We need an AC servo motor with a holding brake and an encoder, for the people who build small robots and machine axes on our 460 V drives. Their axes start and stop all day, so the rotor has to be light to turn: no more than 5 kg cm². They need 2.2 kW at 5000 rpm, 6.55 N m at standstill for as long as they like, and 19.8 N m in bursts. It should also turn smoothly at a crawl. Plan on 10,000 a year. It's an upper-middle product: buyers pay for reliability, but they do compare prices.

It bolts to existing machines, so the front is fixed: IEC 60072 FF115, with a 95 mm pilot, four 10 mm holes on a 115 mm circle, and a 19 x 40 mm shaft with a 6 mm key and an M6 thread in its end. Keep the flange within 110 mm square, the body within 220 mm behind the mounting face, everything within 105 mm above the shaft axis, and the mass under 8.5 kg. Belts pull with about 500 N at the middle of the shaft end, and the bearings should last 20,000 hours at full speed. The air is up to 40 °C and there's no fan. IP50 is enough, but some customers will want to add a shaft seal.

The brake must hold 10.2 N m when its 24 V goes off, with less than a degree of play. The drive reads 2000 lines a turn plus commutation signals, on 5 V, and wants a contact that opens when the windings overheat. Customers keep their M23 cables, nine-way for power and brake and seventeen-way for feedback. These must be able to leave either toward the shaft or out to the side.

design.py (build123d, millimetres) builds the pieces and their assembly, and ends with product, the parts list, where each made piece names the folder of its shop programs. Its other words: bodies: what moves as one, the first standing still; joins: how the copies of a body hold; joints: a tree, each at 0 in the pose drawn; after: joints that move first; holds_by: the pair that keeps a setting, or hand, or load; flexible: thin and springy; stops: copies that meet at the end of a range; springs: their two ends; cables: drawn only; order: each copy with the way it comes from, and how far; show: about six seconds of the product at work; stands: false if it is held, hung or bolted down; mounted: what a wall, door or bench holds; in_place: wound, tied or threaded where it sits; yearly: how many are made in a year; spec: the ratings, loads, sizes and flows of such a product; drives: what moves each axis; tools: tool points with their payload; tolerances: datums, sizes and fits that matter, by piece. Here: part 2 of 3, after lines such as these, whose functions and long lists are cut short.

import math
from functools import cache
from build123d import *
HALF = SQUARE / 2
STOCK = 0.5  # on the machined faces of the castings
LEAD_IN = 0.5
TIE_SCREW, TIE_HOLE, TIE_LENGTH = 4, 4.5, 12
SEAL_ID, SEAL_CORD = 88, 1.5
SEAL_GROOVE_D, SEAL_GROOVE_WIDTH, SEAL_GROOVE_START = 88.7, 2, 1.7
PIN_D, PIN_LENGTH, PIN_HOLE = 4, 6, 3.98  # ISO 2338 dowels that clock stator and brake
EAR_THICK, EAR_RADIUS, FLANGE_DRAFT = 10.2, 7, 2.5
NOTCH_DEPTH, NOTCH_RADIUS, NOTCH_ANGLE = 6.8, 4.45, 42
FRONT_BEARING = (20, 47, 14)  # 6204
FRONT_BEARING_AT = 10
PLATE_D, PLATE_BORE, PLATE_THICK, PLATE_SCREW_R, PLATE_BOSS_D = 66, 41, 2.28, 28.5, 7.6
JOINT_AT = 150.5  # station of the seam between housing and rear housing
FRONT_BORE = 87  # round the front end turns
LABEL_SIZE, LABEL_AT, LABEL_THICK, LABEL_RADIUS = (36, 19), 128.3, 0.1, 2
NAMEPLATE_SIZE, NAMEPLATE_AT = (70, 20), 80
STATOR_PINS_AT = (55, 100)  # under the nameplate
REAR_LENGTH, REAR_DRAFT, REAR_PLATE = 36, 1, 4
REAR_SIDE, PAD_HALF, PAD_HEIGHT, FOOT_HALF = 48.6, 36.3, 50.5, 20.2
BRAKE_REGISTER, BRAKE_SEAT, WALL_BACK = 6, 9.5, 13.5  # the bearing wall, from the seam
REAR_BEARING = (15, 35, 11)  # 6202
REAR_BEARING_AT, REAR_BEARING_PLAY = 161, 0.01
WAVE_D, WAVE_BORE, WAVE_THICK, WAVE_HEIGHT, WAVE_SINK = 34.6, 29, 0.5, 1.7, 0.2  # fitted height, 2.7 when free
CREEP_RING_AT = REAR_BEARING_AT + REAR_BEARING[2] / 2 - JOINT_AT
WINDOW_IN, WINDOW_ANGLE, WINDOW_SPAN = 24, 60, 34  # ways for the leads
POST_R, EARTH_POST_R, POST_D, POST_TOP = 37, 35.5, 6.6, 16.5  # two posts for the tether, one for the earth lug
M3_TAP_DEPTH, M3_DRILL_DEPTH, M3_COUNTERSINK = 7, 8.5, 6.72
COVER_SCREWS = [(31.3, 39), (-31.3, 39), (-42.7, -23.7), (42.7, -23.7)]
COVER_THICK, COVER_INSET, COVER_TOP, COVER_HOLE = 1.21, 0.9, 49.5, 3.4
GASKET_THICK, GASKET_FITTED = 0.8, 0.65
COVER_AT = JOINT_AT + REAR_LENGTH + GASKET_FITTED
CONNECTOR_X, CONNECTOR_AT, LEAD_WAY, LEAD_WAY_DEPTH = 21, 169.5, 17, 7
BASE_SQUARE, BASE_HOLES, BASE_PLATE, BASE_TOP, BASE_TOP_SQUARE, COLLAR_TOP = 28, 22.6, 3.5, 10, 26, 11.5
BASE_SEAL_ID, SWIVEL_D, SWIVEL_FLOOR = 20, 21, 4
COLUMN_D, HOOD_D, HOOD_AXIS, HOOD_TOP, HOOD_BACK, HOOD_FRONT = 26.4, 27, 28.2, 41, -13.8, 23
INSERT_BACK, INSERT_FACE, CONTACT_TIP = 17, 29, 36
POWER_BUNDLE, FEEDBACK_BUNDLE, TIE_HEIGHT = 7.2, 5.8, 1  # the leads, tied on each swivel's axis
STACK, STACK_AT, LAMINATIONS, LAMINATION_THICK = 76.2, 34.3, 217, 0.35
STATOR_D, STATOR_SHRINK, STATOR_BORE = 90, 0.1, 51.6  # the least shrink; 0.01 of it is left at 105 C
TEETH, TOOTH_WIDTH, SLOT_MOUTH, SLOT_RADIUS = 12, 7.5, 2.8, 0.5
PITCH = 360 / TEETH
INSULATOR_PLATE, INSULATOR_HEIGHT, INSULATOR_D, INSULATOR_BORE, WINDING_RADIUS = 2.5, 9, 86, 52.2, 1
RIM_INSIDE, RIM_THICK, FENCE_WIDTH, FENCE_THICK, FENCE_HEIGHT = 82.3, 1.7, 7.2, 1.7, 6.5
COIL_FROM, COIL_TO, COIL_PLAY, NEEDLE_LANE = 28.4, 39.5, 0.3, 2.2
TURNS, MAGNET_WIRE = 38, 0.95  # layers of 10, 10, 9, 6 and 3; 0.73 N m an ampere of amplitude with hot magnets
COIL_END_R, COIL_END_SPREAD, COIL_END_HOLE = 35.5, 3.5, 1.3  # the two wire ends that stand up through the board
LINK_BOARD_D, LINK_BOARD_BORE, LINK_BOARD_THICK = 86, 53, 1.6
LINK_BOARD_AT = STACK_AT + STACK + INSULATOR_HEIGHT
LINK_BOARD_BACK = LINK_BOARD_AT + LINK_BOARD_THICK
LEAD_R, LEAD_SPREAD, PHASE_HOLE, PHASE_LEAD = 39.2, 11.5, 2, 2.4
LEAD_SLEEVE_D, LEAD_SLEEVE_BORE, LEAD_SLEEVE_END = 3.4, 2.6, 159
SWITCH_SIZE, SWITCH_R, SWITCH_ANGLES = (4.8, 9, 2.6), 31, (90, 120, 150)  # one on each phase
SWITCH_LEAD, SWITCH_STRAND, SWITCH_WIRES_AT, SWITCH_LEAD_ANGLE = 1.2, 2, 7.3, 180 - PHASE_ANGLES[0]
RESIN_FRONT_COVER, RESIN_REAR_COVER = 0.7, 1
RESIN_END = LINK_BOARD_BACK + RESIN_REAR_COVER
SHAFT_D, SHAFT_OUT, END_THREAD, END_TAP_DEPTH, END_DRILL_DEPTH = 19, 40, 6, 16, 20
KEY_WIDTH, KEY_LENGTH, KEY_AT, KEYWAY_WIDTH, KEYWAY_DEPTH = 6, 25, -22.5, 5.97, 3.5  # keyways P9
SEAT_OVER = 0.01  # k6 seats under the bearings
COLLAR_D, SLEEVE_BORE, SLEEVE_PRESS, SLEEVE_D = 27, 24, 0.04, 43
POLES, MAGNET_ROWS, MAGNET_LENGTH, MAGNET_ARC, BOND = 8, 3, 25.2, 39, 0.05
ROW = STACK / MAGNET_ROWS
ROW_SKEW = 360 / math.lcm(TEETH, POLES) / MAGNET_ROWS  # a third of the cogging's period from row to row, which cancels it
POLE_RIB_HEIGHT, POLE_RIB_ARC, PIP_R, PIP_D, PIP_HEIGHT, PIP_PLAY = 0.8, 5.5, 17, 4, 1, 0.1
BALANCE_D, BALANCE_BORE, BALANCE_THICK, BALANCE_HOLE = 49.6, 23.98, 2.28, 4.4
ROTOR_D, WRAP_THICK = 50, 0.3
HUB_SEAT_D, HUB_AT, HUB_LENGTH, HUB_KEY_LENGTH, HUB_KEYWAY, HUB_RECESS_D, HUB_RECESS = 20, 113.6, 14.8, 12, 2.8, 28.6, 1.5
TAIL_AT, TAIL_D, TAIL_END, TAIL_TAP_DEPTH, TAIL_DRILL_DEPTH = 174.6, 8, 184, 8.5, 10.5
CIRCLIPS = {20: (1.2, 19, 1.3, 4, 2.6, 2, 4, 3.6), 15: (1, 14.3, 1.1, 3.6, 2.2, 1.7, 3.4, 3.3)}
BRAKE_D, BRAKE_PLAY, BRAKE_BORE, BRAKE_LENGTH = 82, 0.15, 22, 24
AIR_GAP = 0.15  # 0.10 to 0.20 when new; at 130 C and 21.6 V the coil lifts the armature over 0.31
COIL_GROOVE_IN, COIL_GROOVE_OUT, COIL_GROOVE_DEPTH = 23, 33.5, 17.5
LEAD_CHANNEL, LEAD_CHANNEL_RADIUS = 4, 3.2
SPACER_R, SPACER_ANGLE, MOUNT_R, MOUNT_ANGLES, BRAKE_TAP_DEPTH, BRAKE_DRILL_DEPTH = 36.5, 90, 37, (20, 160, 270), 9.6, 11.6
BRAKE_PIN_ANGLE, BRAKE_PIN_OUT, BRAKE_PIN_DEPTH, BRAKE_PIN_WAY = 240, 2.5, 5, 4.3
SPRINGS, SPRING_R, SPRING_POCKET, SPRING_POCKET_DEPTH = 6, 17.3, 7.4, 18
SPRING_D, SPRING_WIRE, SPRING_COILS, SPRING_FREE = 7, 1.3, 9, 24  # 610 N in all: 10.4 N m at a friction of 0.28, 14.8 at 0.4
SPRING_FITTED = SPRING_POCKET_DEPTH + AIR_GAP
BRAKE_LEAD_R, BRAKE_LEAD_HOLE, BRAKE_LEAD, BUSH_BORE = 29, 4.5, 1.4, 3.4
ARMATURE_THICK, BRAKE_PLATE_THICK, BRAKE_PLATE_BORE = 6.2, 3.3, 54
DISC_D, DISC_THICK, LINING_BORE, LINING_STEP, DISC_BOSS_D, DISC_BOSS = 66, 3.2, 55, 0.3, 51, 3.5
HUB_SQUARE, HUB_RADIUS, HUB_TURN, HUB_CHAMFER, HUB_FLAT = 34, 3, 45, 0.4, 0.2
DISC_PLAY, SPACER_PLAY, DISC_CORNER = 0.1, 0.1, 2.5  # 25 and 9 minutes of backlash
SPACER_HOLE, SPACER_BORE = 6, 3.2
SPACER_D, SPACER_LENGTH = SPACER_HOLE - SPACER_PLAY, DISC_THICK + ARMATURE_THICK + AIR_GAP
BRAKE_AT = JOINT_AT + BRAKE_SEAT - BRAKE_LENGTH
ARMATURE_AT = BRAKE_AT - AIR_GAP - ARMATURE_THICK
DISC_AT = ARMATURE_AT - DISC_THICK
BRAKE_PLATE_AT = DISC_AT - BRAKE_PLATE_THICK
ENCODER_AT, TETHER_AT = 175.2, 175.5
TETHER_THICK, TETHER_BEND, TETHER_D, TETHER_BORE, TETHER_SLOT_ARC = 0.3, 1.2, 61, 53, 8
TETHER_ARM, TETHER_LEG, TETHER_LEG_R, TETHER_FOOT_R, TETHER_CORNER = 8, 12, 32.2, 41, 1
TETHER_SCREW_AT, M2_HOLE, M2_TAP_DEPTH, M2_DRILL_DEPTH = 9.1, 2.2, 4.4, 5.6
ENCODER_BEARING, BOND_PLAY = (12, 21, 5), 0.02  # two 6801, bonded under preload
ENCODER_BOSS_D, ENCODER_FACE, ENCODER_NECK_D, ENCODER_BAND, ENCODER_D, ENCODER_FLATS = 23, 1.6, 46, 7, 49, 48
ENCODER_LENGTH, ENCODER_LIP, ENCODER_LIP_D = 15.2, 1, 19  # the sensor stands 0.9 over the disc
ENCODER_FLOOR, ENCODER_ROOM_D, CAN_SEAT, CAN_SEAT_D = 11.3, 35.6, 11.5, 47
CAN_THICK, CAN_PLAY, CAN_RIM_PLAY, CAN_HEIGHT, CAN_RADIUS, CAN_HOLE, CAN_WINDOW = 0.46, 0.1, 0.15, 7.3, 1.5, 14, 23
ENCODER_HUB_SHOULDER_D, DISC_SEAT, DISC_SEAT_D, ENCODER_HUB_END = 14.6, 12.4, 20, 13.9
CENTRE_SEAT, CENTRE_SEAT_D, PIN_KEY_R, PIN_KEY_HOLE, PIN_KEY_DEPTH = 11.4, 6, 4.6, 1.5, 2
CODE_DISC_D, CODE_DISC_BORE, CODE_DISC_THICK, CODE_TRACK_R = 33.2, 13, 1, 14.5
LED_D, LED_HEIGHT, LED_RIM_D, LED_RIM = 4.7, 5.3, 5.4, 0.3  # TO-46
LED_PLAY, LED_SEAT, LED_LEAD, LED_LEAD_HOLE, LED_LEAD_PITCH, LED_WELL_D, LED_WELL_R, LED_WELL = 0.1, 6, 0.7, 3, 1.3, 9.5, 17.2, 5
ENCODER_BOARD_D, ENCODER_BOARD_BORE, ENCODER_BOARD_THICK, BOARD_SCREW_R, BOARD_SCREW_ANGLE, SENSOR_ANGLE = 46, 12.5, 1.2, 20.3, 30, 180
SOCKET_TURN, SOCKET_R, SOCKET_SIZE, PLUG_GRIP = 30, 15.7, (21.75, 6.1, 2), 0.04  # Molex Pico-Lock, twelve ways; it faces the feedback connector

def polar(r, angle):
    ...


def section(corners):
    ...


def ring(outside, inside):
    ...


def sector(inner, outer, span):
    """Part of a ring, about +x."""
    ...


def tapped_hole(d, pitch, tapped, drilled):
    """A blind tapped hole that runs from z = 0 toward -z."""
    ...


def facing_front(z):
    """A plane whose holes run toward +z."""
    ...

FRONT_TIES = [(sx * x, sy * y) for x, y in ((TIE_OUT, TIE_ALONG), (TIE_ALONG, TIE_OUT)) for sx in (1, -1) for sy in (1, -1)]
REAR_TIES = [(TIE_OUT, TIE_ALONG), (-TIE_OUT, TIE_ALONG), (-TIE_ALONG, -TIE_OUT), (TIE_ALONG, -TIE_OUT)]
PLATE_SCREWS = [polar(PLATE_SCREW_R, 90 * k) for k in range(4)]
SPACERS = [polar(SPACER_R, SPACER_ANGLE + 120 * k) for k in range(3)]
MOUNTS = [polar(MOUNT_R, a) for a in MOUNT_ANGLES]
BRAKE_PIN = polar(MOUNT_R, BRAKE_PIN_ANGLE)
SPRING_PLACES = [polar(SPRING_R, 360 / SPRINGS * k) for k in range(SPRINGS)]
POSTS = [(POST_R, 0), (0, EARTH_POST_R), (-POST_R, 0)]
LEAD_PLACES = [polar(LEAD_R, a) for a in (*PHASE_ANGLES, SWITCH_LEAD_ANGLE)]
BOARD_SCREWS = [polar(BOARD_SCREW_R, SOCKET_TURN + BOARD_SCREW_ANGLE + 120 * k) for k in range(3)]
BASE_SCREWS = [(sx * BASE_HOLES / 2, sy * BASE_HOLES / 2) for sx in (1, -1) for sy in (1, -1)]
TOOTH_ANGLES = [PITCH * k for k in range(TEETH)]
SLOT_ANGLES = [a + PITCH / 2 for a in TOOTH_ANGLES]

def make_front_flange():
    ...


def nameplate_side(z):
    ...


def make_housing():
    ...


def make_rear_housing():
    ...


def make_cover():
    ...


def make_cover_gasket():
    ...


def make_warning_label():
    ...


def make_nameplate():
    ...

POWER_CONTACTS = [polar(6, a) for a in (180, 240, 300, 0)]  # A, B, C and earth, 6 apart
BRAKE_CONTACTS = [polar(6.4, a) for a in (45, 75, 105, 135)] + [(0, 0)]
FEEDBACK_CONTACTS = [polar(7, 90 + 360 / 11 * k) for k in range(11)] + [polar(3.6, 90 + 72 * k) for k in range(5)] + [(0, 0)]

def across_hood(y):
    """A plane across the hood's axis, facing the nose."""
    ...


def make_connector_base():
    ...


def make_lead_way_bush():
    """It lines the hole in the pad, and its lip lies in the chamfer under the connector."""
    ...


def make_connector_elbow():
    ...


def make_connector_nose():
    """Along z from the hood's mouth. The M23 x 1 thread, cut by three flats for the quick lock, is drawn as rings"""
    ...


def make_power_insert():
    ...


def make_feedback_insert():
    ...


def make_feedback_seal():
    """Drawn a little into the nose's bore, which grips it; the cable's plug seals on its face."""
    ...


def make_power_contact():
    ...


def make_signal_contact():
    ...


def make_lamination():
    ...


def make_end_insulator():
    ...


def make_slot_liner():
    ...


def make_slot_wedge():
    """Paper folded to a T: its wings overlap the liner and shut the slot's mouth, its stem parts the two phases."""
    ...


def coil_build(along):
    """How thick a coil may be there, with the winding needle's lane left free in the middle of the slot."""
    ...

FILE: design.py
@cache
def make_coil():
    """On the tooth along +x, about the middle of the stack. Its turns are drawn as one body."""
    eye = (TOOTH_WIDTH + 2 * COIL_PLAY, STACK + 2 * INSULATOR_PLATE)
    with BuildPart() as coil:
        for along in (COIL_FROM, COIL_TO):
            build = coil_build(along)
            with BuildSketch(Plane.YZ.offset(along)):
                RectangleRounded(eye[0] + 2 * build, eye[1] + 2 * build, build + 0.3)
        loft()
        with BuildSketch(Plane.YZ):
            RectangleRounded(*eye, 0.3)
        extrude(amount=STATOR_D, mode=Mode.SUBTRACT)
        with BuildSketch(Plane.XY.offset(eye[1] / 2 + 1)):
            with Locations((COIL_END_R, COIL_END_SPREAD), (COIL_END_R, -COIL_END_SPREAD)):
                Circle(MAGNET_WIRE / 2)
        extrude(amount=INSULATOR_HEIGHT - INSULATOR_PLATE + LINK_BOARD_THICK - 0.7)
    return coil.part


def coil_ends(angle):
    """Where the start and the finish of the coil on that tooth meet the board."""
    r, spread = math.hypot(COIL_END_R, COIL_END_SPREAD), math.degrees(math.atan2(COIL_END_SPREAD, COIL_END_R))
    return polar(r, angle - spread), polar(r, angle + spread)


def winding_board_outline():
    """A ring with a hole for the thermal switches' leads."""
    with BuildSketch() as board:
        add(ring(LINK_BOARD_D, LINK_BOARD_BORE))
        with Locations(LEAD_PLACES[-1]):
            Circle(LEAD_SLEEVE_BORE / 2, mode=Mode.SUBTRACT)
    return board.sketch


def make_winding_board():
    with BuildPart() as board:
        with BuildSketch():
            add(winding_board_outline())
            with Locations(*[end for angle in TOOTH_ANGLES for end in coil_ends(angle)]):
                Circle(COIL_END_HOLE / 2, mode=Mode.SUBTRACT)
            with Locations(*LEAD_PLACES[:-1]):
                Circle(PHASE_HOLE / 2, mode=Mode.SUBTRACT)
        extrude(amount=LINK_BOARD_THICK)
    return board.part


@cache
def make_thermal_switch():
    """Three sleeved switches in series, lying on the rear ends of three neighbouring coils; z from the stack's end. Their wires are drawn as single strands"""
    on_coil = Location((SWITCH_R, 0, INSULATOR_PLATE + coil_build(SWITCH_R) + BOND_PLAY), (0, -PITCH / 2, 0))
    first, *_, last = SWITCH_ANGLES
    with BuildPart() as triplet:
        with Locations(*[Rot(0, 0, a) * on_coil for a in SWITCH_ANGLES]):
            Box(*SWITCH_SIZE, align=(Align.CENTER, Align.CENTER, Align.MIN))
        with BuildSketch(Plane((*polar(SWITCH_R, first), SWITCH_WIRES_AT), z_dir=(*polar(1, first + 90), 0))):
            Circle(SWITCH_LEAD / 2)
        revolve(revolution_arc=last - first)
        with BuildLine() as way:
            FilletPolyline((*polar(SWITCH_R - 1, SWITCH_LEAD_ANGLE), SWITCH_WIRES_AT), (*LEAD_PLACES[-1], SWITCH_WIRES_AT), (*LEAD_PLACES[-1], INSULATOR_HEIGHT + LINK_BOARD_THICK), radius=1.2)
        with BuildSketch(Plane(way.line @ 0, z_dir=way.line % 0)):
            Circle(SWITCH_STRAND / 2)
        sweep()
    return triplet.part


def make_lead_sleeve():
    """Potted upright on the board, it keeps its lead straight as the brake slides past."""
    with BuildPart() as sleeve:
        extrude(ring(LEAD_SLEEVE_D, LEAD_SLEEVE_BORE), LEAD_SLEEVE_END - LINK_BOARD_BACK)
    return sleeve.part


FRONT_INSULATOR = Location((0, 0, STACK_AT), (180, 0, 0))
REAR_INSULATOR = Location((0, 0, STACK_AT + STACK))
COIL_PLACES = [Location((0, 0, STACK_AT + STACK / 2), (0, 0, a)) for a in TOOTH_ANGLES]
LINER_PLACES = [Location((0, 0, STACK_AT - INSULATOR_PLATE), (0, 0, a)) for a in SLOT_ANGLES]


def potting(outside, start, end, insulator):
    """Epoxy, cast under vacuum against a core and end caps, between two stations; what fills the slots is left out."""
    with BuildPart() as resin:
        extrude(Plane.XY.offset(start) * ring(outside, STATOR_BORE + 0.2), end - start)
        add(insulator * make_end_insulator(), mode=Mode.SUBTRACT)
        add([place * make_coil() for place in COIL_PLACES], mode=Mode.SUBTRACT)
    return resin.part


def make_front_potting():
    front = STACK_AT - INSULATOR_HEIGHT - RESIN_FRONT_COVER
    with BuildPart() as resin:
        add(potting(FRONT_BORE, front, STACK_AT - INSULATOR_PLATE, FRONT_INSULATOR))
        with Locations(facing_front(front)):
            Hole(PLATE_D / 2 + 1, INSULATOR_HEIGHT - FENCE_HEIGHT)  # room for the bearing plate
    return resin.part


def make_rear_potting():
    with BuildPart() as resin:
        add(potting(STATOR_D, STACK_AT + STACK + INSULATOR_PLATE, RESIN_END, REAR_INSULATOR))
        extrude(Plane.XY.offset(LINK_BOARD_AT) * ring(LINK_BOARD_D, LINK_BOARD_BORE), LINK_BOARD_THICK, mode=Mode.SUBTRACT)
        add(REAR_INSULATOR * make_thermal_switch(), mode=Mode.SUBTRACT)
        with Locations(*[(*place, RESIN_END) for place in LEAD_PLACES]):
            Hole(LEAD_SLEEVE_D / 2 + BOND_PLAY, RESIN_REAR_COVER)
    return resin.part


# ================================================================ Rotor


FRONT_SEAT_D, REAR_JOURNAL_D = FRONT_BEARING[0] + SEAT_OVER, REAR_BEARING[0] + SEAT_OVER
SLEEVE_SEAT_D, HUB_JOURNAL_D, TAIL_JOURNAL_D = SLEEVE_BORE + SLEEVE_PRESS, HUB_SEAT_D - 0.02, TAIL_D - 0.02
COLLAR_AT = FRONT_BEARING_AT + FRONT_BEARING[2]
COLLAR_END = STACK_AT - BALANCE_THICK
FRONT_GROOVE_AT, HUB_GROOVE_AT, REAR_GROOVE_AT = FRONT_BEARING_AT - CIRCLIPS[20][2], HUB_AT + HUB_LENGTH - HUB_RECESS, REAR_BEARING_AT + REAR_BEARING[2]
CIRCLIP_GROOVES = [(FRONT_BEARING[0], FRONT_GROOVE_AT), (HUB_SEAT_D, HUB_GROOVE_AT), (REAR_BEARING[0], REAR_GROOVE_AT)]  # ring, station
SHAFT_FRONT = [(SHAFT_D / 2 - 1, -SHAFT_OUT), (SHAFT_D / 2, 1 - SHAFT_OUT), (SHAFT_D / 2, 0), (FRONT_SEAT_D / 2, 0),
               (FRONT_SEAT_D / 2, COLLAR_AT, 0.6), (COLLAR_D / 2 - LEAD_IN, COLLAR_AT), (COLLAR_D / 2, COLLAR_AT + LEAD_IN)]
SHAFT_REAR = [(COLLAR_D / 2, COLLAR_END), (SLEEVE_SEAT_D / 2, COLLAR_END, 0.5), (SLEEVE_SEAT_D / 2, HUB_AT - 0.8), (SLEEVE_SEAT_D / 2 - 0.3, HUB_AT), (HUB_JOURNAL_D / 2, HUB_AT, 0.5),
              (HUB_JOURNAL_D / 2, REAR_BEARING_AT - 0.3), (HUB_JOURNAL_D / 2 - 0.3, REAR_BEARING_AT), (REAR_JOURNAL_D / 2, REAR_BEARING_AT, 0.5),
              (REAR_JOURNAL_D / 2, TAIL_AT - 0.3), (REAR_JOURNAL_D / 2 - 0.3, TAIL_AT), (TAIL_JOURNAL_D / 2, TAIL_AT, 0.8), (TAIL_JOURNAL_D / 2, TAIL_END - LEAD_IN), (TAIL_JOURNAL_D / 2 - LEAD_IN, TAIL_END)]
HUB_KEY_AT = (HUB_AT + HUB_GROOVE_AT) / 2
KEYWAYS = [(KEY_AT, KEY_LENGTH, SHAFT_D), (HUB_KEY_AT, HUB_KEY_LENGTH, HUB_SEAT_D)]  # middle, length, shaft
FRONT_CENTRE_D, TAIL_CENTRE_D = 9, 4.6


def keyway_floor(middle, shaft):
    return Plane((0, shaft / 2 - KEYWAY_DEPTH, middle), x_dir=(0, 0, 1), z_dir=(0, 1, 0))


def make_shaft():
    with BuildPart() as shaft:
        revolve(section([(0, FRONT_CENTRE_D / 2 * math.sqrt(3) - SHAFT_OUT), (FRONT_CENTRE_D / 2, -SHAFT_OUT), *SHAFT_FRONT, *SHAFT_REAR, (TAIL_CENTRE_D / 2, TAIL_END), (0, TAIL_END - TAIL_CENTRE_D / 2 * math.sqrt(3))]))
        for size, start in CIRCLIP_GROOVES:
            _, floor, width, *_ = CIRCLIPS[size]
            extrude(Plane.XY.offset(start) * ring(size + 1, floor), width, mode=Mode.SUBTRACT)
        with Locations(facing_front(-SHAFT_OUT)):
            add(tapped_hole(END_THREAD, 1, END_TAP_DEPTH, END_DRILL_DEPTH), mode=Mode.SUBTRACT)
        with Locations((0, 0, TAIL_END)):
            add(tapped_hole(3, 0.5, TAIL_TAP_DEPTH, TAIL_DRILL_DEPTH), mode=Mode.SUBTRACT)
        for middle, length, d in KEYWAYS:
            with BuildSketch(keyway_floor(middle, d)):
                SlotOverall(length, KEYWAY_WIDTH)
            extrude(amount=KEY_WIDTH, mode=Mode.SUBTRACT)
    return shaft.part


def rotor_sleeve_outline():
    """Ribs between the poles locate the magnets."""
    with BuildSketch() as rim:
        Circle(SLEEVE_D / 2)
        with PolarLocations(0, POLES, 180 / POLES):
            add(sector(SLEEVE_D / 2 - 1, SLEEVE_D / 2 + POLE_RIB_HEIGHT, POLE_RIB_ARC))
    return rim.sketch


def rotor_sleeve_blank(bore):
    """One row of the rotor. Its two pips stand in the dimples of the next, and so turn it on by the skew."""
    standing, draft = (Align.CENTER, Align.CENTER, Align.MIN), math.tan(math.radians(12))
    with BuildPart() as sleeve:
        extrude(rotor_sleeve_outline(), ROW)
        with Locations((0, 0, ROW)), PolarLocations(PIP_R, 2, ROW_SKEW):
            Cone(PIP_D / 2, PIP_D / 2 - PIP_HEIGHT * draft, PIP_HEIGHT, align=standing)
        with PolarLocations(PIP_R, 2):
            Cone((PIP_D + PIP_PLAY) / 2, (PIP_D + PIP_PLAY) / 2 - (PIP_HEIGHT + 0.3) * draft, PIP_HEIGHT + 0.3, align=standing, mode=Mode.SUBTRACT)
        with Locations(facing_front(0)):
            CounterSinkHole(bore / 2, SLEEVE_BORE / 2 + LEAD_IN, counter_sink_angle=90)
    return sleeve.part


def make_rotor_sleeve():
    with BuildPart() as sleeve:
        add(rotor_sleeve_blank(SLEEVE_BORE))
    return sleeve.part


def make_balance_ring():
    """It stops the magnets at each end, and is spot-drilled to balance the rotor. Its two holes clear the last row's pips."""
    with BuildPart() as plate:
        extrude(ring(BALANCE_D, BALANCE_BORE), BALANCE_THICK)
        with PolarLocations(PIP_R, 2):
            Hole(BALANCE_HOLE / 2)
        with Locations(facing_front(0)):
            CounterSinkHole(BALANCE_BORE / 2, SLEEVE_BORE / 2 + LEAD_IN, counter_sink_angle=90)
    return plate.part


def make_magnet():
    with BuildPart() as magnet:
        extrude(sector(SLEEVE_D / 2 + BOND, ROTOR_D / 2, MAGNET_ARC), MAGNET_LENGTH)
    return magnet.part


def make_rotor_wrap():
    with BuildPart() as wrap:
        extrude(ring(ROTOR_D + 2 * WRAP_THICK, ROTOR_D), STACK)
    return wrap.part


def make_bearing_plate():
    with BuildPart() as plate:
        extrude(ring(PLATE_D, PLATE_BORE), PLATE_THICK)
        with Locations(*[(x, y, PLATE_THICK) for x, y in PLATE_SCREWS]):
            CounterSinkHole(COVER_HOLE / 2, M3_COUNTERSINK / 2, counter_sink_angle=90)
    return plate.part


# ================================================================ Brake

BRAKE_BODY_D = BRAKE_D - BRAKE_PLAY


@cache
def brake_outline():
    """The rim of pot, armature and plate, with two channels in which the stator's leads pass."""
    r = BRAKE_BODY_D / 2
    with BuildSketch() as rim:
        Circle(r)
        for middle in (WINDOW_ANGLE, 180 - WINDOW_ANGLE):
            add(sector(BRAKE_D / 2 - LEAD_CHANNEL, BRAKE_D / 2 + LEAD_CHANNEL, 2 * LEAD_SPREAD), rotation=middle, mode=Mode.SUBTRACT)
            with Locations(*[polar(BRAKE_D / 2, middle + side * LEAD_SPREAD) for side in (-1, 1)]):
                Circle(LEAD_CHANNEL, mode=Mode.SUBTRACT)
        fillet(rim.vertices().filter_by(lambda v: math.hypot(v.X, v.Y) > r - 0.01 and v.Y > 1), LEAD_CHANNEL_RADIUS)
    return rim.sketch


def brake_body_blank(stock=0.0):
    """The sintered pot: pole face at z = 0, with stock for grinding on both faces."""
    r = BRAKE_BODY_D / 2
    with BuildPart() as pot:
        extrude(Plane.XY.offset(-stock) * brake_outline(), BRAKE_LENGTH + 2 * stock)
        extrude(Plane.XY.offset(-stock) * ring(2 * COIL_GROOVE_OUT, 2 * COIL_GROOVE_IN), COIL_GROOVE_DEPTH + stock, mode=Mode.SUBTRACT)
        Hole(BRAKE_BORE / 2)
        # The lead-in for the rear housing's register
        revolve(section([(r + 1, BRAKE_LENGTH - 0.6), (r - 0.2, BRAKE_LENGTH - 0.6), (r - 0.8 - stock, BRAKE_LENGTH + stock), (r + 1, BRAKE_LENGTH + stock)]), mode=Mode.SUBTRACT)
    return pot.part


def make_brake_body():
    with BuildPart() as body:
        add(brake_body_blank())
        with Locations(facing_front(0)):
            with Locations(*SPACERS):
                add(tapped_hole(3, 0.5, BRAKE_TAP_DEPTH, BRAKE_DRILL_DEPTH), mode=Mode.SUBTRACT)
            with Locations(*SPRING_PLACES):
                Hole(SPRING_POCKET / 2, SPRING_POCKET_DEPTH)
        with Locations((0, 0, BRAKE_LENGTH)):
            with Locations(*MOUNTS):
                add(tapped_hole(4, 0.7, BRAKE_TAP_DEPTH, BRAKE_DRILL_DEPTH), mode=Mode.SUBTRACT)
            with Locations(polar(BRAKE_LEAD_R, WINDOW_ANGLE)):
                Hole(BRAKE_LEAD_HOLE / 2, BRAKE_LENGTH - COIL_GROOVE_DEPTH)
            with Locations(BRAKE_PIN):
                Hole(PIN_HOLE / 2, BRAKE_PIN_DEPTH)
    return body.part


def make_brake_coil():
    with BuildPart() as coil:
        extrude(ring(2 * COIL_GROOVE_OUT - 0.2, 2 * COIL_GROOVE_IN + 0.2), COIL_GROOVE_DEPTH - STOCK)
    return coil.part


def make_brake_lead_bush():
    """From the coil's back, through the pot, with a flange outside."""
    r, wall = BRAKE_LEAD_HOLE / 2, BRAKE_LENGTH - COIL_GROOVE_DEPTH
    with BuildPart() as bush:
        revolve(section([(BUSH_BORE / 2, 0), (r - BOND_PLAY, 0), (r - BOND_PLAY, wall), (r + 0.7, wall), (r + 0.7, wall + 1, 0.4), (BUSH_BORE / 2, wall + 1)]))
    return bush.part


def make_brake_spring():
    with BuildPart() as spring:
        extrude(ring(SPRING_D, SPRING_D - 2 * SPRING_WIRE), SPRING_FITTED)
    return spring.part


def make_brake_armature():
    """Three reamed holes slide on the spacers, which take the braking torque."""
    with BuildPart() as armature:
        extrude(brake_outline(), ARMATURE_THICK)
        Hole(BRAKE_BORE / 2)
        with Locations(*SPACERS):
            Hole(SPACER_HOLE / 2)
    return armature.part


def make_brake_plate():
    with BuildPart() as plate:
        extrude(brake_outline(), BRAKE_PLATE_THICK)
        Hole(BRAKE_PLATE_BORE / 2)
        with Locations(facing_front(0)), Locations(*SPACERS):
            CounterSinkHole(COVER_HOLE / 2, M3_COUNTERSINK / 2, counter_sink_angle=90)
    return plate.part


def make_brake_spacer():
    r, edge = SPACER_D / 2, 0.2
    with BuildPart() as spacer:
        revolve(section([(SPACER_BORE / 2, 0), (r - edge, 0), (r, edge), (r, SPACER_LENGTH - edge), (r - edge, SPACER_LENGTH), (SPACER_BORE / 2, SPACER_LENGTH)]))
    return spacer.part


def friction_disc_blank(stock=0.0):
    """Only the outer ring rubs, on both faces; a boss reaches through the plate to carry the torque on the hub."""
    lining, outside, boss, square = LINING_BORE / 2, DISC_D / 2, DISC_BOSS_D / 2, HUB_SQUARE + DISC_PLAY - 2 * stock
    with BuildPart() as disc:
        revolve(section([(0, -DISC_BOSS), (boss - 0.1, -DISC_BOSS), (boss, LINING_STEP), (lining, LINING_STEP), (lining, -stock), (outside, -stock),
                         (outside, DISC_THICK + stock), (lining, DISC_THICK + stock), (lining, DISC_THICK - LINING_STEP), (0, DISC_THICK - LINING_STEP)]))
        with BuildSketch():
            RectangleRounded(square, square, DISC_CORNER)
        extrude(amount=DISC_BOSS + DISC_THICK, both=True, mode=Mode.SUBTRACT)
    return disc.part


def make_friction_disc():
    with BuildPart() as disc:
        add(friction_disc_blank())
    return disc.part


def brake_hub_blank(bore):
    """A corner of the square lies on +x, where the keyway comes."""
    with BuildPart() as hub:
        with BuildSketch():
            RectangleRounded(HUB_SQUARE, HUB_SQUARE, HUB_RADIUS, rotation=HUB_TURN)
        extrude(amount=HUB_LENGTH - HUB_CHAMFER)
        # The lead-in for the disc ends in a flat, so that the punch has no feather edge
        with BuildSketch(Plane.XY.offset(HUB_LENGTH - HUB_CHAMFER)):
            RectangleRounded(HUB_SQUARE - 2 * HUB_FLAT, HUB_SQUARE - 2 * HUB_FLAT, HUB_RADIUS - HUB_FLAT, rotation=HUB_TURN)
        extrude(amount=HUB_CHAMFER, taper=50)
        # The circlip lies sunk in the end, clear of the armature
        revolve(section([(0, HUB_LENGTH - HUB_RECESS), (HUB_RECESS_D / 2, HUB_LENGTH - HUB_RECESS), (HUB_RECESS_D / 2 + 0.3, HUB_LENGTH), (0, HUB_LENGTH)]), mode=Mode.SUBTRACT)
        with Locations(facing_front(0)):
            CounterSinkHole(bore / 2, HUB_SEAT_D / 2 + 0.6, counter_sink_angle=90)
    return hub.part


def make_brake_hub():
    with BuildPart() as hub:
        add(brake_hub_blank(HUB_SEAT_D))
        Box(HUB_SEAT_D / 2 + HUB_KEYWAY, KEY_WIDTH, HUB_LENGTH, align=(Align.MIN, Align.CENTER, Align.MIN), mode=Mode.SUBTRACT)
    return hub.part


# ================================================================ Encoder: z from the boss that nests in the rear housing's hub

ENCODER_BEARINGS_END = ENCODER_LIP + 2 * ENCODER_BEARING[2]
ENCODER_FRONT = [(ENCODER_BOSS_D / 2, 0), (ENCODER_BOSS_D / 2, ENCODER_FACE), (ENCODER_NECK_D / 2 - 0.3, ENCODER_FACE), (ENCODER_NECK_D / 2, ENCODER_FACE + 0.3),
                 (ENCODER_NECK_D / 2, ENCODER_BAND), (ENCODER_D / 2 - 0.3, ENCODER_BAND), (ENCODER_D / 2, ENCODER_BAND + 0.3)]
ENCODER_OUTSIDE = [(CAN_SEAT_D / 2 - 0.3, ENCODER_LENGTH), (CAN_SEAT_D / 2, ENCODER_LENGTH - 0.3), (CAN_SEAT_D / 2, CAN_SEAT - CAN_RIM_PLAY), (ENCODER_D / 2, CAN_SEAT - CAN_RIM_PLAY)]
ENCODER_SEAT_R = (ENCODER_BEARING[1] + BOND_PLAY) / 2
ENCODER_INSIDE = [(ENCODER_ROOM_D / 2, ENCODER_LENGTH), (ENCODER_ROOM_D / 2, ENCODER_FLOOR), (ENCODER_SEAT_R + 0.3, ENCODER_FLOOR), (ENCODER_SEAT_R, ENCODER_FLOOR - 0.3),
                  (ENCODER_SEAT_R, ENCODER_LIP), (ENCODER_LIP_D / 2, ENCODER_LIP), (ENCODER_LIP_D / 2, 0)]
LED_PLACE, LED_WELL_PLACE, LED_LEAD_PLACE = (polar(r, SOCKET_TURN + SENSOR_ANGLE) for r in (CODE_TRACK_R, LED_WELL_R, BOARD_SCREW_R))


def on_flat(side, out=0.0):
    """A plane at a tether screw, on the body's upper or lower flat."""
    return Plane((0, side * (ENCODER_FLATS / 2 + out), TETHER_SCREW_AT), x_dir=(1, 0, 0), z_dir=(0, side, 0))


def make_encoder_body():
    hole = tapped_hole(2, 0.4, M2_TAP_DEPTH, M2_DRILL_DEPTH)
    with BuildPart() as body:
        revolve(section([*ENCODER_FRONT, *reversed(ENCODER_OUTSIDE), *ENCODER_INSIDE]))
        Box(2 * ENCODER_D, ENCODER_FLATS, 2 * ENCODER_D, mode=Mode.INTERSECT)
        with Locations(on_flat(1), on_flat(-1), *[(x, y, ENCODER_LENGTH) for x, y in BOARD_SCREWS]):
            add(hole, mode=Mode.SUBTRACT)
        # The lamp shines through the disc from the front; its leads turn in a well and go back to the board
        with Locations(facing_front(0).location * Pos(-LED_PLACE[0], LED_PLACE[1])):
            CounterBoreHole((LED_D + LED_PLAY) / 2, (LED_RIM_D + LED_PLAY) / 2, LED_SEAT)
        with Locations(LED_WELL_PLACE):
            Cylinder(LED_WELL_D / 2, 2 * LED_WELL, mode=Mode.SUBTRACT)
        with Locations(LED_LEAD_PLACE):
            Hole(LED_LEAD_HOLE / 2)
    return body.part


def make_encoder_led():
    with BuildPart() as led:
        revolve(section([(0, 0), (LED_RIM_D / 2, 0), (LED_RIM_D / 2, LED_RIM), (LED_D / 2, LED_RIM), (LED_D / 2, LED_HEIGHT, 1.5), (0, LED_HEIGHT)]))
    return led.part


ENCODER_JOURNAL_D, DISC_PILOT_D = ENCODER_BEARING[0] - BOND_PLAY, CODE_DISC_BORE - 0.06
ENCODER_HUB_FRONT = [(ENCODER_JOURNAL_D / 2 - 0.3, LEAD_IN), (ENCODER_JOURNAL_D / 2, LEAD_IN + 0.3), (ENCODER_JOURNAL_D / 2, ENCODER_BEARINGS_END), (ENCODER_HUB_SHOULDER_D / 2, ENCODER_BEARINGS_END),
                     (ENCODER_HUB_SHOULDER_D / 2, ENCODER_BEARINGS_END + 0.6), (DISC_SEAT_D / 2, ENCODER_BEARINGS_END + 0.6), (DISC_SEAT_D / 2, DISC_SEAT)]
ENCODER_HUB_BACK = [(DISC_PILOT_D / 2 - 0.3, ENCODER_HUB_END), (DISC_PILOT_D / 2, ENCODER_HUB_END - 0.3), (DISC_PILOT_D / 2, DISC_SEAT)]

ENCODER_HUB_BORE = [(TAIL_D / 2 + 0.3, LEAD_IN), (TAIL_D / 2, LEAD_IN + 0.3), (TAIL_D / 2, TAIL_END - ENCODER_AT), (COVER_HOLE / 2, TAIL_END - ENCODER_AT)]


def make_encoder_hub():
    """For phasing, a hollow pin key turns and holds it by two holes while the centre screw is tightened through the key."""
    with BuildPart() as hub:
        revolve(section([*ENCODER_HUB_FRONT, *reversed(ENCODER_HUB_BACK), (COVER_HOLE / 2, ENCODER_HUB_END), *reversed(ENCODER_HUB_BORE)]))
        with Locations((0, 0, ENCODER_HUB_END)):
            Hole(CENTRE_SEAT_D / 2, ENCODER_HUB_END - CENTRE_SEAT)
            with PolarLocations(PIN_KEY_R, 2):
                Hole(PIN_KEY_HOLE / 2, PIN_KEY_DEPTH)
    return hub.part


def make_code_disc():
    with BuildPart() as disc:
        extrude(ring(CODE_DISC_D, CODE_DISC_BORE), CODE_DISC_THICK)
    return disc.part


LED_PADS, LED_PAD_HOLE = [polar(BOARD_SCREW_R, SENSOR_ANGLE + side * math.degrees(LED_LEAD_PITCH / 2 / BOARD_SCREW_R)) for side in (1, -1)], 0.5


def make_encoder_board():
    """The socket's edge is at +y."""
    with BuildPart() as board:
        extrude(ring(ENCODER_BOARD_D, ENCODER_BOARD_BORE), ENCODER_BOARD_THICK)
        with PolarLocations(BOARD_SCREW_R, 3, BOARD_SCREW_ANGLE):
            Hole(M2_HOLE / 2)
        with Locations(*LED_PADS):
            Hole(LED_PAD_HOLE / 2)
    return board.part


def make_encoder_socket():
    width, depth, height = SOCKET_SIZE
    with BuildPart() as socket:
        Box(width, depth, height, align=(Align.CENTER, Align.CENTER, Align.MIN))
        with Locations((0, depth / 2, 0.3)):
            Box(width - 3, depth - 1.3, height - 0.6, align=(Align.CENTER, Align.MAX, Align.MIN), mode=Mode.SUBTRACT)
    return socket.part


def make_encoder_plug():
    """Its two latches are left out."""
    width, depth, height = SOCKET_SIZE
    with BuildPart() as plug:
        with Locations((0, depth / 2, 0.3)):
            Box(width - 3 + PLUG_GRIP, depth - 1.3, height - 0.6, align=(Align.CENTER, Align.MAX, Align.MIN))
        with Locations((0, depth / 2, 0.1)):
            Box(width - 1, 2, height - 0.1, align=(Align.CENTER, Align.MIN, Align.MIN))
    return plug.part


CAN_INSIDE = (CAN_SEAT_D + CAN_PLAY) / 2
CAN_WINDOW_FROM, CAN_WINDOW_SILL = SOCKET_R + 1, ENCODER_LENGTH + ENCODER_BOARD_THICK - CAN_SEAT - 0.3


def make_encoder_can():
    outside, top = CAN_INSIDE + CAN_THICK, CAN_HEIGHT + CAN_THICK
    with BuildPart() as can:
        revolve(section([(CAN_INSIDE, 0), (outside, 0), (outside, top, CAN_RADIUS + CAN_THICK), (CAN_HOLE / 2, top), (CAN_HOLE / 2, CAN_HEIGHT), (CAN_INSIDE, CAN_HEIGHT, CAN_RADIUS)]))
        with Locations((0, CAN_WINDOW_FROM, CAN_WINDOW_SILL)):
            Box(CAN_WINDOW, CAN_INSIDE, CAN_HEIGHT, align=(Align.CENTER, Align.MIN, Align.MIN), mode=Mode.SUBTRACT)
    return can.part


def make_encoder_cap():
    """z from the board's back. It plugs the board's bore, the only way to the disc, and the can's hole."""
    stem, top = (ENCODER_BOARD_BORE + 0.2) / 2, CAN_SEAT + CAN_HEIGHT + CAN_THICK - ENCODER_LENGTH - ENCODER_BOARD_THICK
    with BuildPart() as cap:
        revolve(section([(0, -ENCODER_BOARD_THICK), (stem - 0.3, -ENCODER_BOARD_THICK), (stem, 0.3 - ENCODER_BOARD_THICK), (stem, 0), (CAN_HOLE / 2, 0), (CAN_HOLE / 2, top), (stem - 1.5, top), (stem - 1.5, 0), (0, 0)]))
    return cap.part


TETHER_ARM_END, TETHER_HOLE_AT = (ENCODER_AT + z - TETHER_AT for z in (ENCODER_FLOOR, TETHER_SCREW_AT))
TETHER_DROP, TETHER_SLOT = TETHER_AT - JOINT_AT - POST_TOP, POST_R * math.radians(TETHER_SLOT_ARC)


def tether_blank(arm_end, leg_end):
    """The ring with two arms inward along y and two legs outward along x, up to those distances from the axis."""
    with BuildSketch() as blank:
        Circle(TETHER_D / 2)
        Rectangle(2 * leg_end, TETHER_LEG)
        Circle(TETHER_BORE / 2, mode=Mode.SUBTRACT)
        with PolarLocations(arm_end, 2, 90):
            Rectangle(TETHER_BORE / 2 + 1 - arm_end, TETHER_ARM, align=(Align.MIN, Align.CENTER))
        fillet(blank.vertices().filter_by(lambda v: abs(v.Y) > 1 and min(abs(math.hypot(v.X, v.Y) - d / 2) for d in (TETHER_D, TETHER_BORE)) < 0.01), 0.5)
    return blank.sketch


def folded(plane, width, *corners):
    """A strip of the tether's sheet along a centre line in that plane."""
    with BuildPart() as strip:
        with BuildSketch(plane):
            with BuildLine():
                FilletPolyline(*corners, radius=TETHER_BEND + TETHER_THICK / 2)
            trace(line_width=TETHER_THICK)
        extrude(amount=width / 2, both=True)
    return strip.part


def make_encoder_tether():
    """z from the ring's front. The arms that hold the encoder give in y, the legs on the posts in x, the ring along the shaft; all are stiff against turning."""
    middle = TETHER_THICK / 2
    arm, leg = ENCODER_FLATS / 2 + middle, TETHER_LEG_R + middle
    arm_root, leg_root = TETHER_BORE / 2 - 0.9, TETHER_D / 2 + 0.3
    with BuildPart() as tether:
        extrude(tether_blank(arm_root, leg_root), TETHER_THICK)
        with PolarLocations(0, 2):
            add(folded(Plane.YZ, TETHER_ARM, (arm_root, middle), (arm, middle), (arm, TETHER_ARM_END)))
            add(folded(Plane.XZ, TETHER_LEG, (leg_root, middle), (leg, middle), (leg, middle - TETHER_DROP), (TETHER_FOOT_R, middle - TETHER_DROP)))
        fillet([*tether.edges().filter_by(Axis.Y).group_by(Axis.Z)[-1], *tether.edges().filter_by(Axis.Z).filter_by(lambda e: abs(e.center().X) > TETHER_FOOT_R - 0.01)], TETHER_CORNER)
        with Locations(Plane.XZ), Locations((0, TETHER_HOLE_AT)):
            Hole(M2_HOLE / 2)
        with BuildSketch(Plane.XY.offset(-TETHER_DROP)):
            with PolarLocations(POST_R, 2):
                SlotCenterToCenter(TETHER_SLOT, COVER_HOLE, rotation=90)
        extrude(amount=TETHER_THICK, mode=Mode.SUBTRACT)
    return tether.part


# ================================================================ Standard parts


def shank(d, length):
    return [(0, -length), (0.38 * d, -length), (d / 2, 0.12 * d - length)]


@cache
def cap_screw(d, length):
    """ISO 4762"""
    head, key = {3: (5.5, 2.5), 4: (7, 3)}[d]
    with BuildPart() as screw:
        revolve(section([*shank(d, length), (d / 2, 0), (head / 2, 0), (head / 2, 0.9 * d), (0.45 * head, d), (0, d)]))
        with BuildSketch(Plane.XY.offset(d)):
            RegularPolygon(key / 2, 6, major_radius=False)
        extrude(amount=-0.55 * d, mode=Mode.SUBTRACT)
    return screw.part


@cache
def pan_screw(d, length):
    """ISO 7045"""
    head, height = {2: (4, 1.6), 3: (5.6, 2.4)}[d]
    with BuildPart() as screw:
        revolve(section([*shank(d, length), (d / 2, 0), (head / 2, 0), (head / 2, height, 0.55 * height), (0, height)]))
        with BuildSketch(Plane.XY.offset(height)):
            Rectangle(d, 0.22 * d)
            Rectangle(0.22 * d, d)
        extrude(amount=-0.55 * height, mode=Mode.SUBTRACT)
    return screw.part


@cache
def countersunk_screw(d, length):
    """ISO 10642"""
    head = 2.24 * d
    with BuildPart() as screw:
        revolve(section([*shank(d, length), (d / 2, (d - head) / 2), (head / 2, 0), (0, 0)]))
        with BuildSketch():
            RegularPolygon(d / 3, 6, major_radius=False)
        extrude(amount=-0.44 * d, mode=Mode.SUBTRACT)
    return screw.part


@cache
def dowel():
    """ISO 2338"""
    r, edge = PIN_D / 2, PIN_D / 10
    with BuildPart() as pin:
        revolve(section([(0, 0), (r - edge, 0), (r, edge), (r, PIN_LENGTH - edge), (r - edge, PIN_LENGTH), (0, PIN_LENGTH)]))
    return pin.part


def ball_track(bore, outside, width, play=0.0):
    """The balls of a bearing as one ring."""
    with BuildPart() as balls, Locations((0, 0, width / 2)):
        Torus((bore + outside) / 4, 0.14 * (outside - bore) + play)
    return balls.part


def inner_ring(bore, outside, width):
    r, land, edge = bore / 2, bore / 2 + 0.16 * (outside - bore), width / 20
    with BuildPart() as race:
        revolve(section([(r + edge, 0), (land, 0), (land, width), (r + edge, width), (r, width - edge), (r, edge)]))
        add(ball_track(bore, outside, width, 0.03), mode=Mode.SUBTRACT)
    return race.part


def outer_ring(bore, outside, width):
    """With its balls and seals."""
    r, land, rim = outside / 2, bore / 2 + 0.16 * (outside - bore) + 0.05, outside / 2 - 0.14 * (outside - bore)
    with BuildPart() as race:
        revolve(section([(land, 0.3), (rim, 0.3), (rim, 0), (r - 0.3, 0), (r, 0.3), (r, width - 0.3), (r - 0.3, width), (rim, width), (rim, width - 0.3), (land, width - 0.3)]))
        add(ball_track(bore, outside, width))
    return race.part


def o_ring(bore, cord):
    with BuildPart() as seal:
        Torus((bore + cord) / 2, cord / 2)
    return seal.part


def circlip(shaft):
    """DIN 471, sprung into its groove."""
    thick, floor, _, lug, back, hole, wide, gap = CIRCLIPS[shaft]
    inner, across = floor / 2, (gap + wide) / 2
    down = math.sqrt((inner + lug - hole) ** 2 - across**2)
    with BuildPart() as clip:
        with BuildSketch():
            with Locations((0, 0.2 * back)):
                Circle(inner + 0.8 * back)
            with Locations((-across, -0.6 * inner), (across, -0.6 * inner)):
                Rectangle(wide, inner + lug, align=(Align.CENTER, Align.MAX))
            Circle(inner + lug, mode=Mode.INTERSECT)
            Circle(inner, mode=Mode.SUBTRACT)
            Rectangle(gap, inner + 2 * lug, align=(Align.CENTER, Align.MAX), mode=Mode.SUBTRACT)
            with Locations((-across, -down), (across, -down)):
                Circle(hole / 2, mode=Mode.SUBTRACT)
        extrude(amount=thick)
    return clip.part


def parallel_key(length):
    """DIN 6885 A"""
    with BuildPart() as key:
        with BuildSketch():
            SlotOverall(length, KEY_WIDTH)
        extrude(amount=KEY_WIDTH)
        chamfer(key.faces().filter_by(Plane.XY).edges(), 0.3)
    return key.part


def make_wave_spring():
    """Drawn a little into the pocket's floor, on which it presses."""
    wave = (WAVE_HEIGHT + WAVE_SINK - WAVE_THICK) / 2
    edges = [Edge.make_spline([(*polar(d / 2, a), wave + wave * math.cos(math.radians(3 * a))) for a in range(0, 360, 10)], periodic=True) for d in (WAVE_BORE, WAVE_D)]
    with BuildPart() as spring:
        extrude(Face.make_surface_from_curves(*edges), amount=WAVE_THICK, dir=(0, 0, 1))
    return spring.part


def cable_tie(bundle):
    """Drawn shut round a bundle, with its tail cut off."""
    with BuildPart() as tie:
        extrude(ring(bundle + 2, bundle), 1.25, both=True)
        with Locations((bundle / 2 + 0.3, 0, 0)):
            Box(3.5, 4, 4.4, align=(Align.MIN, Align.CENTER, Align.CENTER))
    return tie.part


LUG_THICK, LUG_BARREL, LUG_END, LOCK_WASHER_THICK = 0.8, 4, 9.5, 0.8


def make_lock_washer():
    """DIN 127 B, M3, pressed flat."""
    with BuildPart() as washer:
        with BuildSketch():
            add(ring(6.2, 3.1))
            Rectangle(6.2, 0.4, align=(Align.MAX, Align.CENTER), mode=Mode.SUBTRACT)
        extrude(amount=LOCK_WASHER_THICK)
    return washer.part


def make_earth_lug():
    with BuildPart() as lug:
        with BuildSketch():
            Circle(3.3)
            Rectangle(5.3, 3.4, align=(Align.MIN, Align.CENTER))
            Circle(1.6, mode=Mode.SUBTRACT)
        extrude(amount=LUG_THICK)
        extrude(Plane((LUG_END, 0, LUG_BARREL / 2), z_dir=(-1, 0, 0)) * ring(LUG_BARREL, LUG_BARREL - 2 * LUG_THICK), 4.8)
    return lug.part


# ================================================================ Assembly

MOTOR = Location((0, 0, HALF), (90, 0, 0))  # the shaft points to +y


def at(station, place=(0, 0), turn=0):
    return MOTOR * Location((*place, station), (0, 0, turn))


def from_front(station, place):
    """A screw whose head faces the shaft end."""
    return at(station, place) * Rot(180, 0, 0)


def point(station, place=(0, 0)):
    return [place[0], -station, HALF + place[1]]


POWER, FEEDBACK = (Pos(x, -CONNECTOR_AT, HALF + PAD_HEIGHT) for x in (CONNECTOR_X, -CONNECTOR_X))
CONNECTORS = (POWER, FEEDBACK)
INSERT_PLACE = across_hood(INSERT_BACK).location
SEAL_AT = SEAL_GROOVE_START + SEAL_GROOVE_WIDTH / 2
BOARD_AT = ENCODER_AT + ENCODER_LENGTH
BOARD_BACK = BOARD_AT + ENCODER_BOARD_THICK
MAGNET_ANGLES = [(row, row * ROW_SKEW + k * 360 / POLES) for row in range(MAGNET_ROWS) for k in range(POLES)]
SOCKET_PLACE = at(BOARD_BACK, turn=SOCKET_TURN) * Pos(0, SOCKET_R)

if __name__ == "__main__":
    lamination, magnet, spring, spacer = make_lamination(), make_magnet(), make_brake_spring(), make_brake_spacer()
    rotor_sleeve, balance_ring, lead_sleeve = make_rotor_sleeve(), make_balance_ring(), make_lead_sleeve()
    base, elbow, nose, power_contact, signal_contact = make_connector_base(), make_connector_elbow(), make_connector_nose(), make_power_contact(), make_signal_contact()
    assembly = Compound(children=[
        at(EAR_THICK) * make_housing(),  # Housing-1
        at(0) * make_front_flange(),  # Front flange-1
        at(JOINT_AT) * make_rear_housing(),  # Rear housing-1
        at(COVER_AT) * make_cover(),  # Encoder cover-1
        at(COVER_AT - (GASKET_THICK + GASKET_FITTED) / 2) * make_cover_gasket(),  # Cover gasket-1
        *[at(s) * o_ring(SEAL_ID, SEAL_CORD) for s in (EAR_THICK + SEAL_AT, JOINT_AT - SEAL_AT)],  # Body O-ring
        *[from_front(NOTCH_DEPTH, p) * cap_screw(TIE_SCREW, TIE_LENGTH) for p in FRONT_TIES],  # Flange screw, thread lock
        *[at(JOINT_AT + REAR_PLATE, p) * cap_screw(TIE_SCREW, TIE_LENGTH) for p in REAR_TIES],  # Rear housing screw, thread lock
        *[at(COVER_AT + COVER_THICK, p) * pan_screw(3, 8) for p in COVER_SCREWS],  # Cover screw, thread lock
        Plane((HALF, -LABEL_AT, HALF), x_dir=(0, 1, 0), z_dir=(1, 0, 0)).location * make_warning_label(),  # Warning label-1
        Plane((-HALF, -NAMEPLATE_AT, HALF), x_dir=(0, -1, 0), z_dir=(-1, 0, 0)).location * make_nameplate(),  # Nameplate-1
        *[c * base for c in CONNECTORS],  # Connector base
        *[c * elbow for c in CONNECTORS],  # Connector elbow
        *[c * across_hood(HOOD_FRONT).location * nose for c in CONNECTORS],  # Connector nose
        POWER * INSERT_PLACE * make_power_insert(),  # Power insert-1
        FEEDBACK * INSERT_PLACE * make_feedback_insert(),  # Feedback insert-1
        FEEDBACK * across_hood(INSERT_FACE).location * make_feedback_seal(),  # Feedback seal-1
        *[POWER * INSERT_PLACE * Pos(*p) * power_contact for p in POWER_CONTACTS],  # Power contact
        *[c * INSERT_PLACE * Pos(*p) * signal_contact for c, places in zip(CONNECTORS, (BRAKE_CONTACTS, FEEDBACK_CONTACTS)) for p in places],  # Signal contact
        *[c * Pos(0, 0, 0.575) * o_ring(BASE_SEAL_ID, SEAL_CORD) for c in CONNECTORS],  # Connector O-ring
        *[c * Pos(*p, BASE_PLATE) * pan_screw(3, 8) for c in CONNECTORS for p in BASE_SCREWS],  # Connector screw, thread lock
        *[c * make_lead_way_bush() for c in CONNECTORS],  # Lead way bush
        POWER * Pos(0, 0, TIE_HEIGHT) * cable_tie(POWER_BUNDLE),  # Power lead tie-1
        FEEDBACK * Pos(0, 0, TIE_HEIGHT) * cable_tie(FEEDBACK_BUNDLE),  # Feedback lead tie-1
        *[at(STACK_AT + k * STACK / LAMINATIONS) * lamination for k in range(LAMINATIONS)],  # Stator lamination
        *[MOTOR * nameplate_side(s).offset(-PIN_LENGTH).location * dowel() for s in STATOR_PINS_AT],  # Stator pin
        *[MOTOR * place * make_end_insulator() for place in (FRONT_INSULATOR, REAR_INSULATOR)],  # End insulator
        *[MOTOR * place * make_slot_liner() for place in LINER_PLACES],  # Slot liner
        *[MOTOR * place * make_coil() for place in COIL_PLACES],  # Stator coil
        *[MOTOR * place * make_slot_wedge() for place in LINER_PLACES],  # Slot wedge
        at(LINK_BOARD_AT) * make_winding_board(),  # Winding board-1
        MOTOR * REAR_INSULATOR * make_thermal_switch(),  # Thermal switch-1
        *[at(LINK_BOARD_BACK, p) * lead_sleeve for p in LEAD_PLACES],  # Lead sleeve
        at(0) * make_front_potting(),  # Front potting-1
        at(0) * make_rear_potting(),  # Rear potting-1
        at(0) * make_shaft(),  # Shaft-1
        MOTOR * keyway_floor(KEY_AT, SHAFT_D).location * parallel_key(KEY_LENGTH),  # Shaft key-1
        *[at(STACK_AT + row * ROW, turn=row * ROW_SKEW) * rotor_sleeve for row in range(MAGNET_ROWS)],  # Rotor sleeve
        *[at(s, turn=MAGNET_ROWS * ROW_SKEW) * balance_ring for s in (COLLAR_END, STACK_AT + STACK)],  # Balance ring
        *[at(STACK_AT + row * ROW + (ROW - MAGNET_LENGTH) / 2, turn=angle) * magnet for row, angle in MAGNET_ANGLES],  # Rotor magnet
        at(STACK_AT) * make_rotor_wrap(),  # Rotor wrap-1
        at(FRONT_BEARING_AT) * inner_ring(*FRONT_BEARING),  # Front bearing inner ring-1
        at(FRONT_BEARING_AT) * outer_ring(*FRONT_BEARING),  # Front bearing outer ring-1
        at(COLLAR_AT) * make_bearing_plate(),  # Bearing plate-1
        *[at(COLLAR_AT + PLATE_THICK, p) * countersunk_screw(3, 8) for p in PLATE_SCREWS],  # Bearing plate screw, thread lock
        at(FRONT_BEARING_AT - CIRCLIPS[20][0]) * circlip(20),  # Front circlip-1
        at(REAR_BEARING_AT) * inner_ring(*REAR_BEARING),  # Rear bearing inner ring-1
        at(REAR_BEARING_AT) * outer_ring(*REAR_BEARING),  # Rear bearing outer ring-1
        at(REAR_GROOVE_AT) * circlip(15),  # Rear circlip-1
        at(REAR_GROOVE_AT) * make_wave_spring(),  # Wave spring-1
        at(JOINT_AT + CREEP_RING_AT) * o_ring(REAR_BEARING[1], SEAL_CORD),  # Rear bearing O-ring-1
        MOTOR * keyway_floor(HUB_KEY_AT, HUB_SEAT_D).location * parallel_key(HUB_KEY_LENGTH),  # Hub key-1
        at(HUB_AT, turn=90) * make_brake_hub(),  # Brake hub-1
        at(HUB_GROOVE_AT) * circlip(20),  # Hub circlip-1
        at(BRAKE_AT) * make_brake_body(),  # Brake body-1
        at(JOINT_AT + BRAKE_SEAT + BRAKE_PIN_OUT - PIN_LENGTH, BRAKE_PIN) * dowel(),  # Brake pin-1
        at(BRAKE_AT + STOCK) * make_brake_coil(),  # Brake coil-1
        at(BRAKE_AT + COIL_GROOVE_DEPTH, polar(BRAKE_LEAD_R, WINDOW_ANGLE)) * make_brake_lead_bush(),  # Brake lead bush-1
        *[at(BRAKE_AT - AIR_GAP, p) * spring for p in SPRING_PLACES],  # Brake spring
        at(ARMATURE_AT) * make_brake_armature(),  # Brake armature-1
        at(DISC_AT, turn=HUB_TURN) * make_friction_disc(),  # Brake friction disc-1
        at(BRAKE_PLATE_AT) * make_brake_plate(),  # Brake plate-1
        *[at(DISC_AT, p) * spacer for p in SPACERS],  # Brake spacer
        *[from_front(BRAKE_PLATE_AT, p) * countersunk_screw(3, 20) for p in SPACERS],  # Brake plate screw, thread lock
        *[at(JOINT_AT + WALL_BACK, p) * cap_screw(TIE_SCREW, TIE_LENGTH) for p in MOUNTS],  # Brake mounting screw, thread lock
        at(JOINT_AT + POST_TOP, POSTS[1]) * make_earth_lug(),  # Earth lug-1
        at(JOINT_AT + POST_TOP + LUG_THICK, POSTS[1]) * make_lock_washer(),  # Earth washer-1
        at(JOINT_AT + POST_TOP + LUG_THICK + LOCK_WASHER_THICK, POSTS[1]) * pan_screw(3, 6),  # Earth screw-1
        at(ENCODER_AT) * make_encoder_body(),  # Encoder body-1
        at(ENCODER_AT) * make_encoder_hub(),  # Encoder hub-1
        *[at(ENCODER_AT + ENCODER_LIP + k * ENCODER_BEARING[2]) * inner_ring(*ENCODER_BEARING) for k in range(2)],  # Encoder bearing inner ring
        *[at(ENCODER_AT + ENCODER_LIP + k * ENCODER_BEARING[2]) * outer_ring(*ENCODER_BEARING) for k in range(2)],  # Encoder bearing outer ring
        at(ENCODER_AT + DISC_SEAT) * make_code_disc(),  # Encoder code disc-1
        at(ENCODER_AT + LED_SEAT - LED_RIM, LED_PLACE) * make_encoder_led(),  # Encoder LED-1
        at(BOARD_AT, turn=SOCKET_TURN) * make_encoder_board(),  # Encoder board-1
        *[at(BOARD_BACK, p) * pan_screw(2, 4) for p in BOARD_SCREWS],  # Encoder board screw, thread lock
        SOCKET_PLACE * make_encoder_socket(),  # Encoder socket-1
        SOCKET_PLACE * make_encoder_plug(),  # Encoder plug-1
        at(ENCODER_AT + CAN_SEAT, turn=SOCKET_TURN) * make_encoder_can(),  # Encoder can-1
        at(TETHER_AT) * make_encoder_tether(),  # Encoder tether-1
        *[at(ENCODER_AT) * on_flat(side, TETHER_THICK).location * pan_screw(2, 4) for side in (1, -1)],  # Tether screw, thread lock
        *[at(JOINT_AT + POST_TOP + TETHER_THICK, p) * pan_screw(3, 6) for p in POSTS[::2]],  # Phasing screw, thread lock
        at(ENCODER_AT + CENTRE_SEAT) * cap_screw(3, 10),  # Encoder centre screw, thread lock-1
        at(BOARD_BACK) * make_encoder_cap(),  # Encoder cap-1
    ])


# ================================================================ Product

FRONT, BACK, UP = [0, 1, 0], [0, -1, 0], [0, 0, 1]
BLACK = "#0d0f14 paint"


def copies(name, count, first=1):
    return [f"{name}-{k}" for k in range(first, first + count)]


def made(name, material, finish, **more):
    return {name: {"folder": name.lower().replace(" ", "_"), "material": material, "finish": finish, **more}}


def put(names, way, travel):
    return {"put": [names] if isinstance(names, str) else names, "from": way, "travel": travel}


def level(way):
    """A direction across the shaft."""
    return [way[0], 0, way[1]]


def in_connector(body, x, in_bundle, contact):
    """A lead's way up through the tie and round the elbow to the back of its contact."""
    across, along = in_bundle
    end = point(CONNECTOR_AT - INSERT_BACK + 2, (x - contact[0], PAD_HEIGHT + HOOD_AXIS + contact[1]))
    return [["frame", point(CONNECTOR_AT + along, (x + across, PAD_HEIGHT + TIE_HEIGHT)), UP], [body, point(CONNECTOR_AT + along, (x + across, PAD_HEIGHT + COLLAR_TOP + 2)), UP], [body, end, FRONT]]
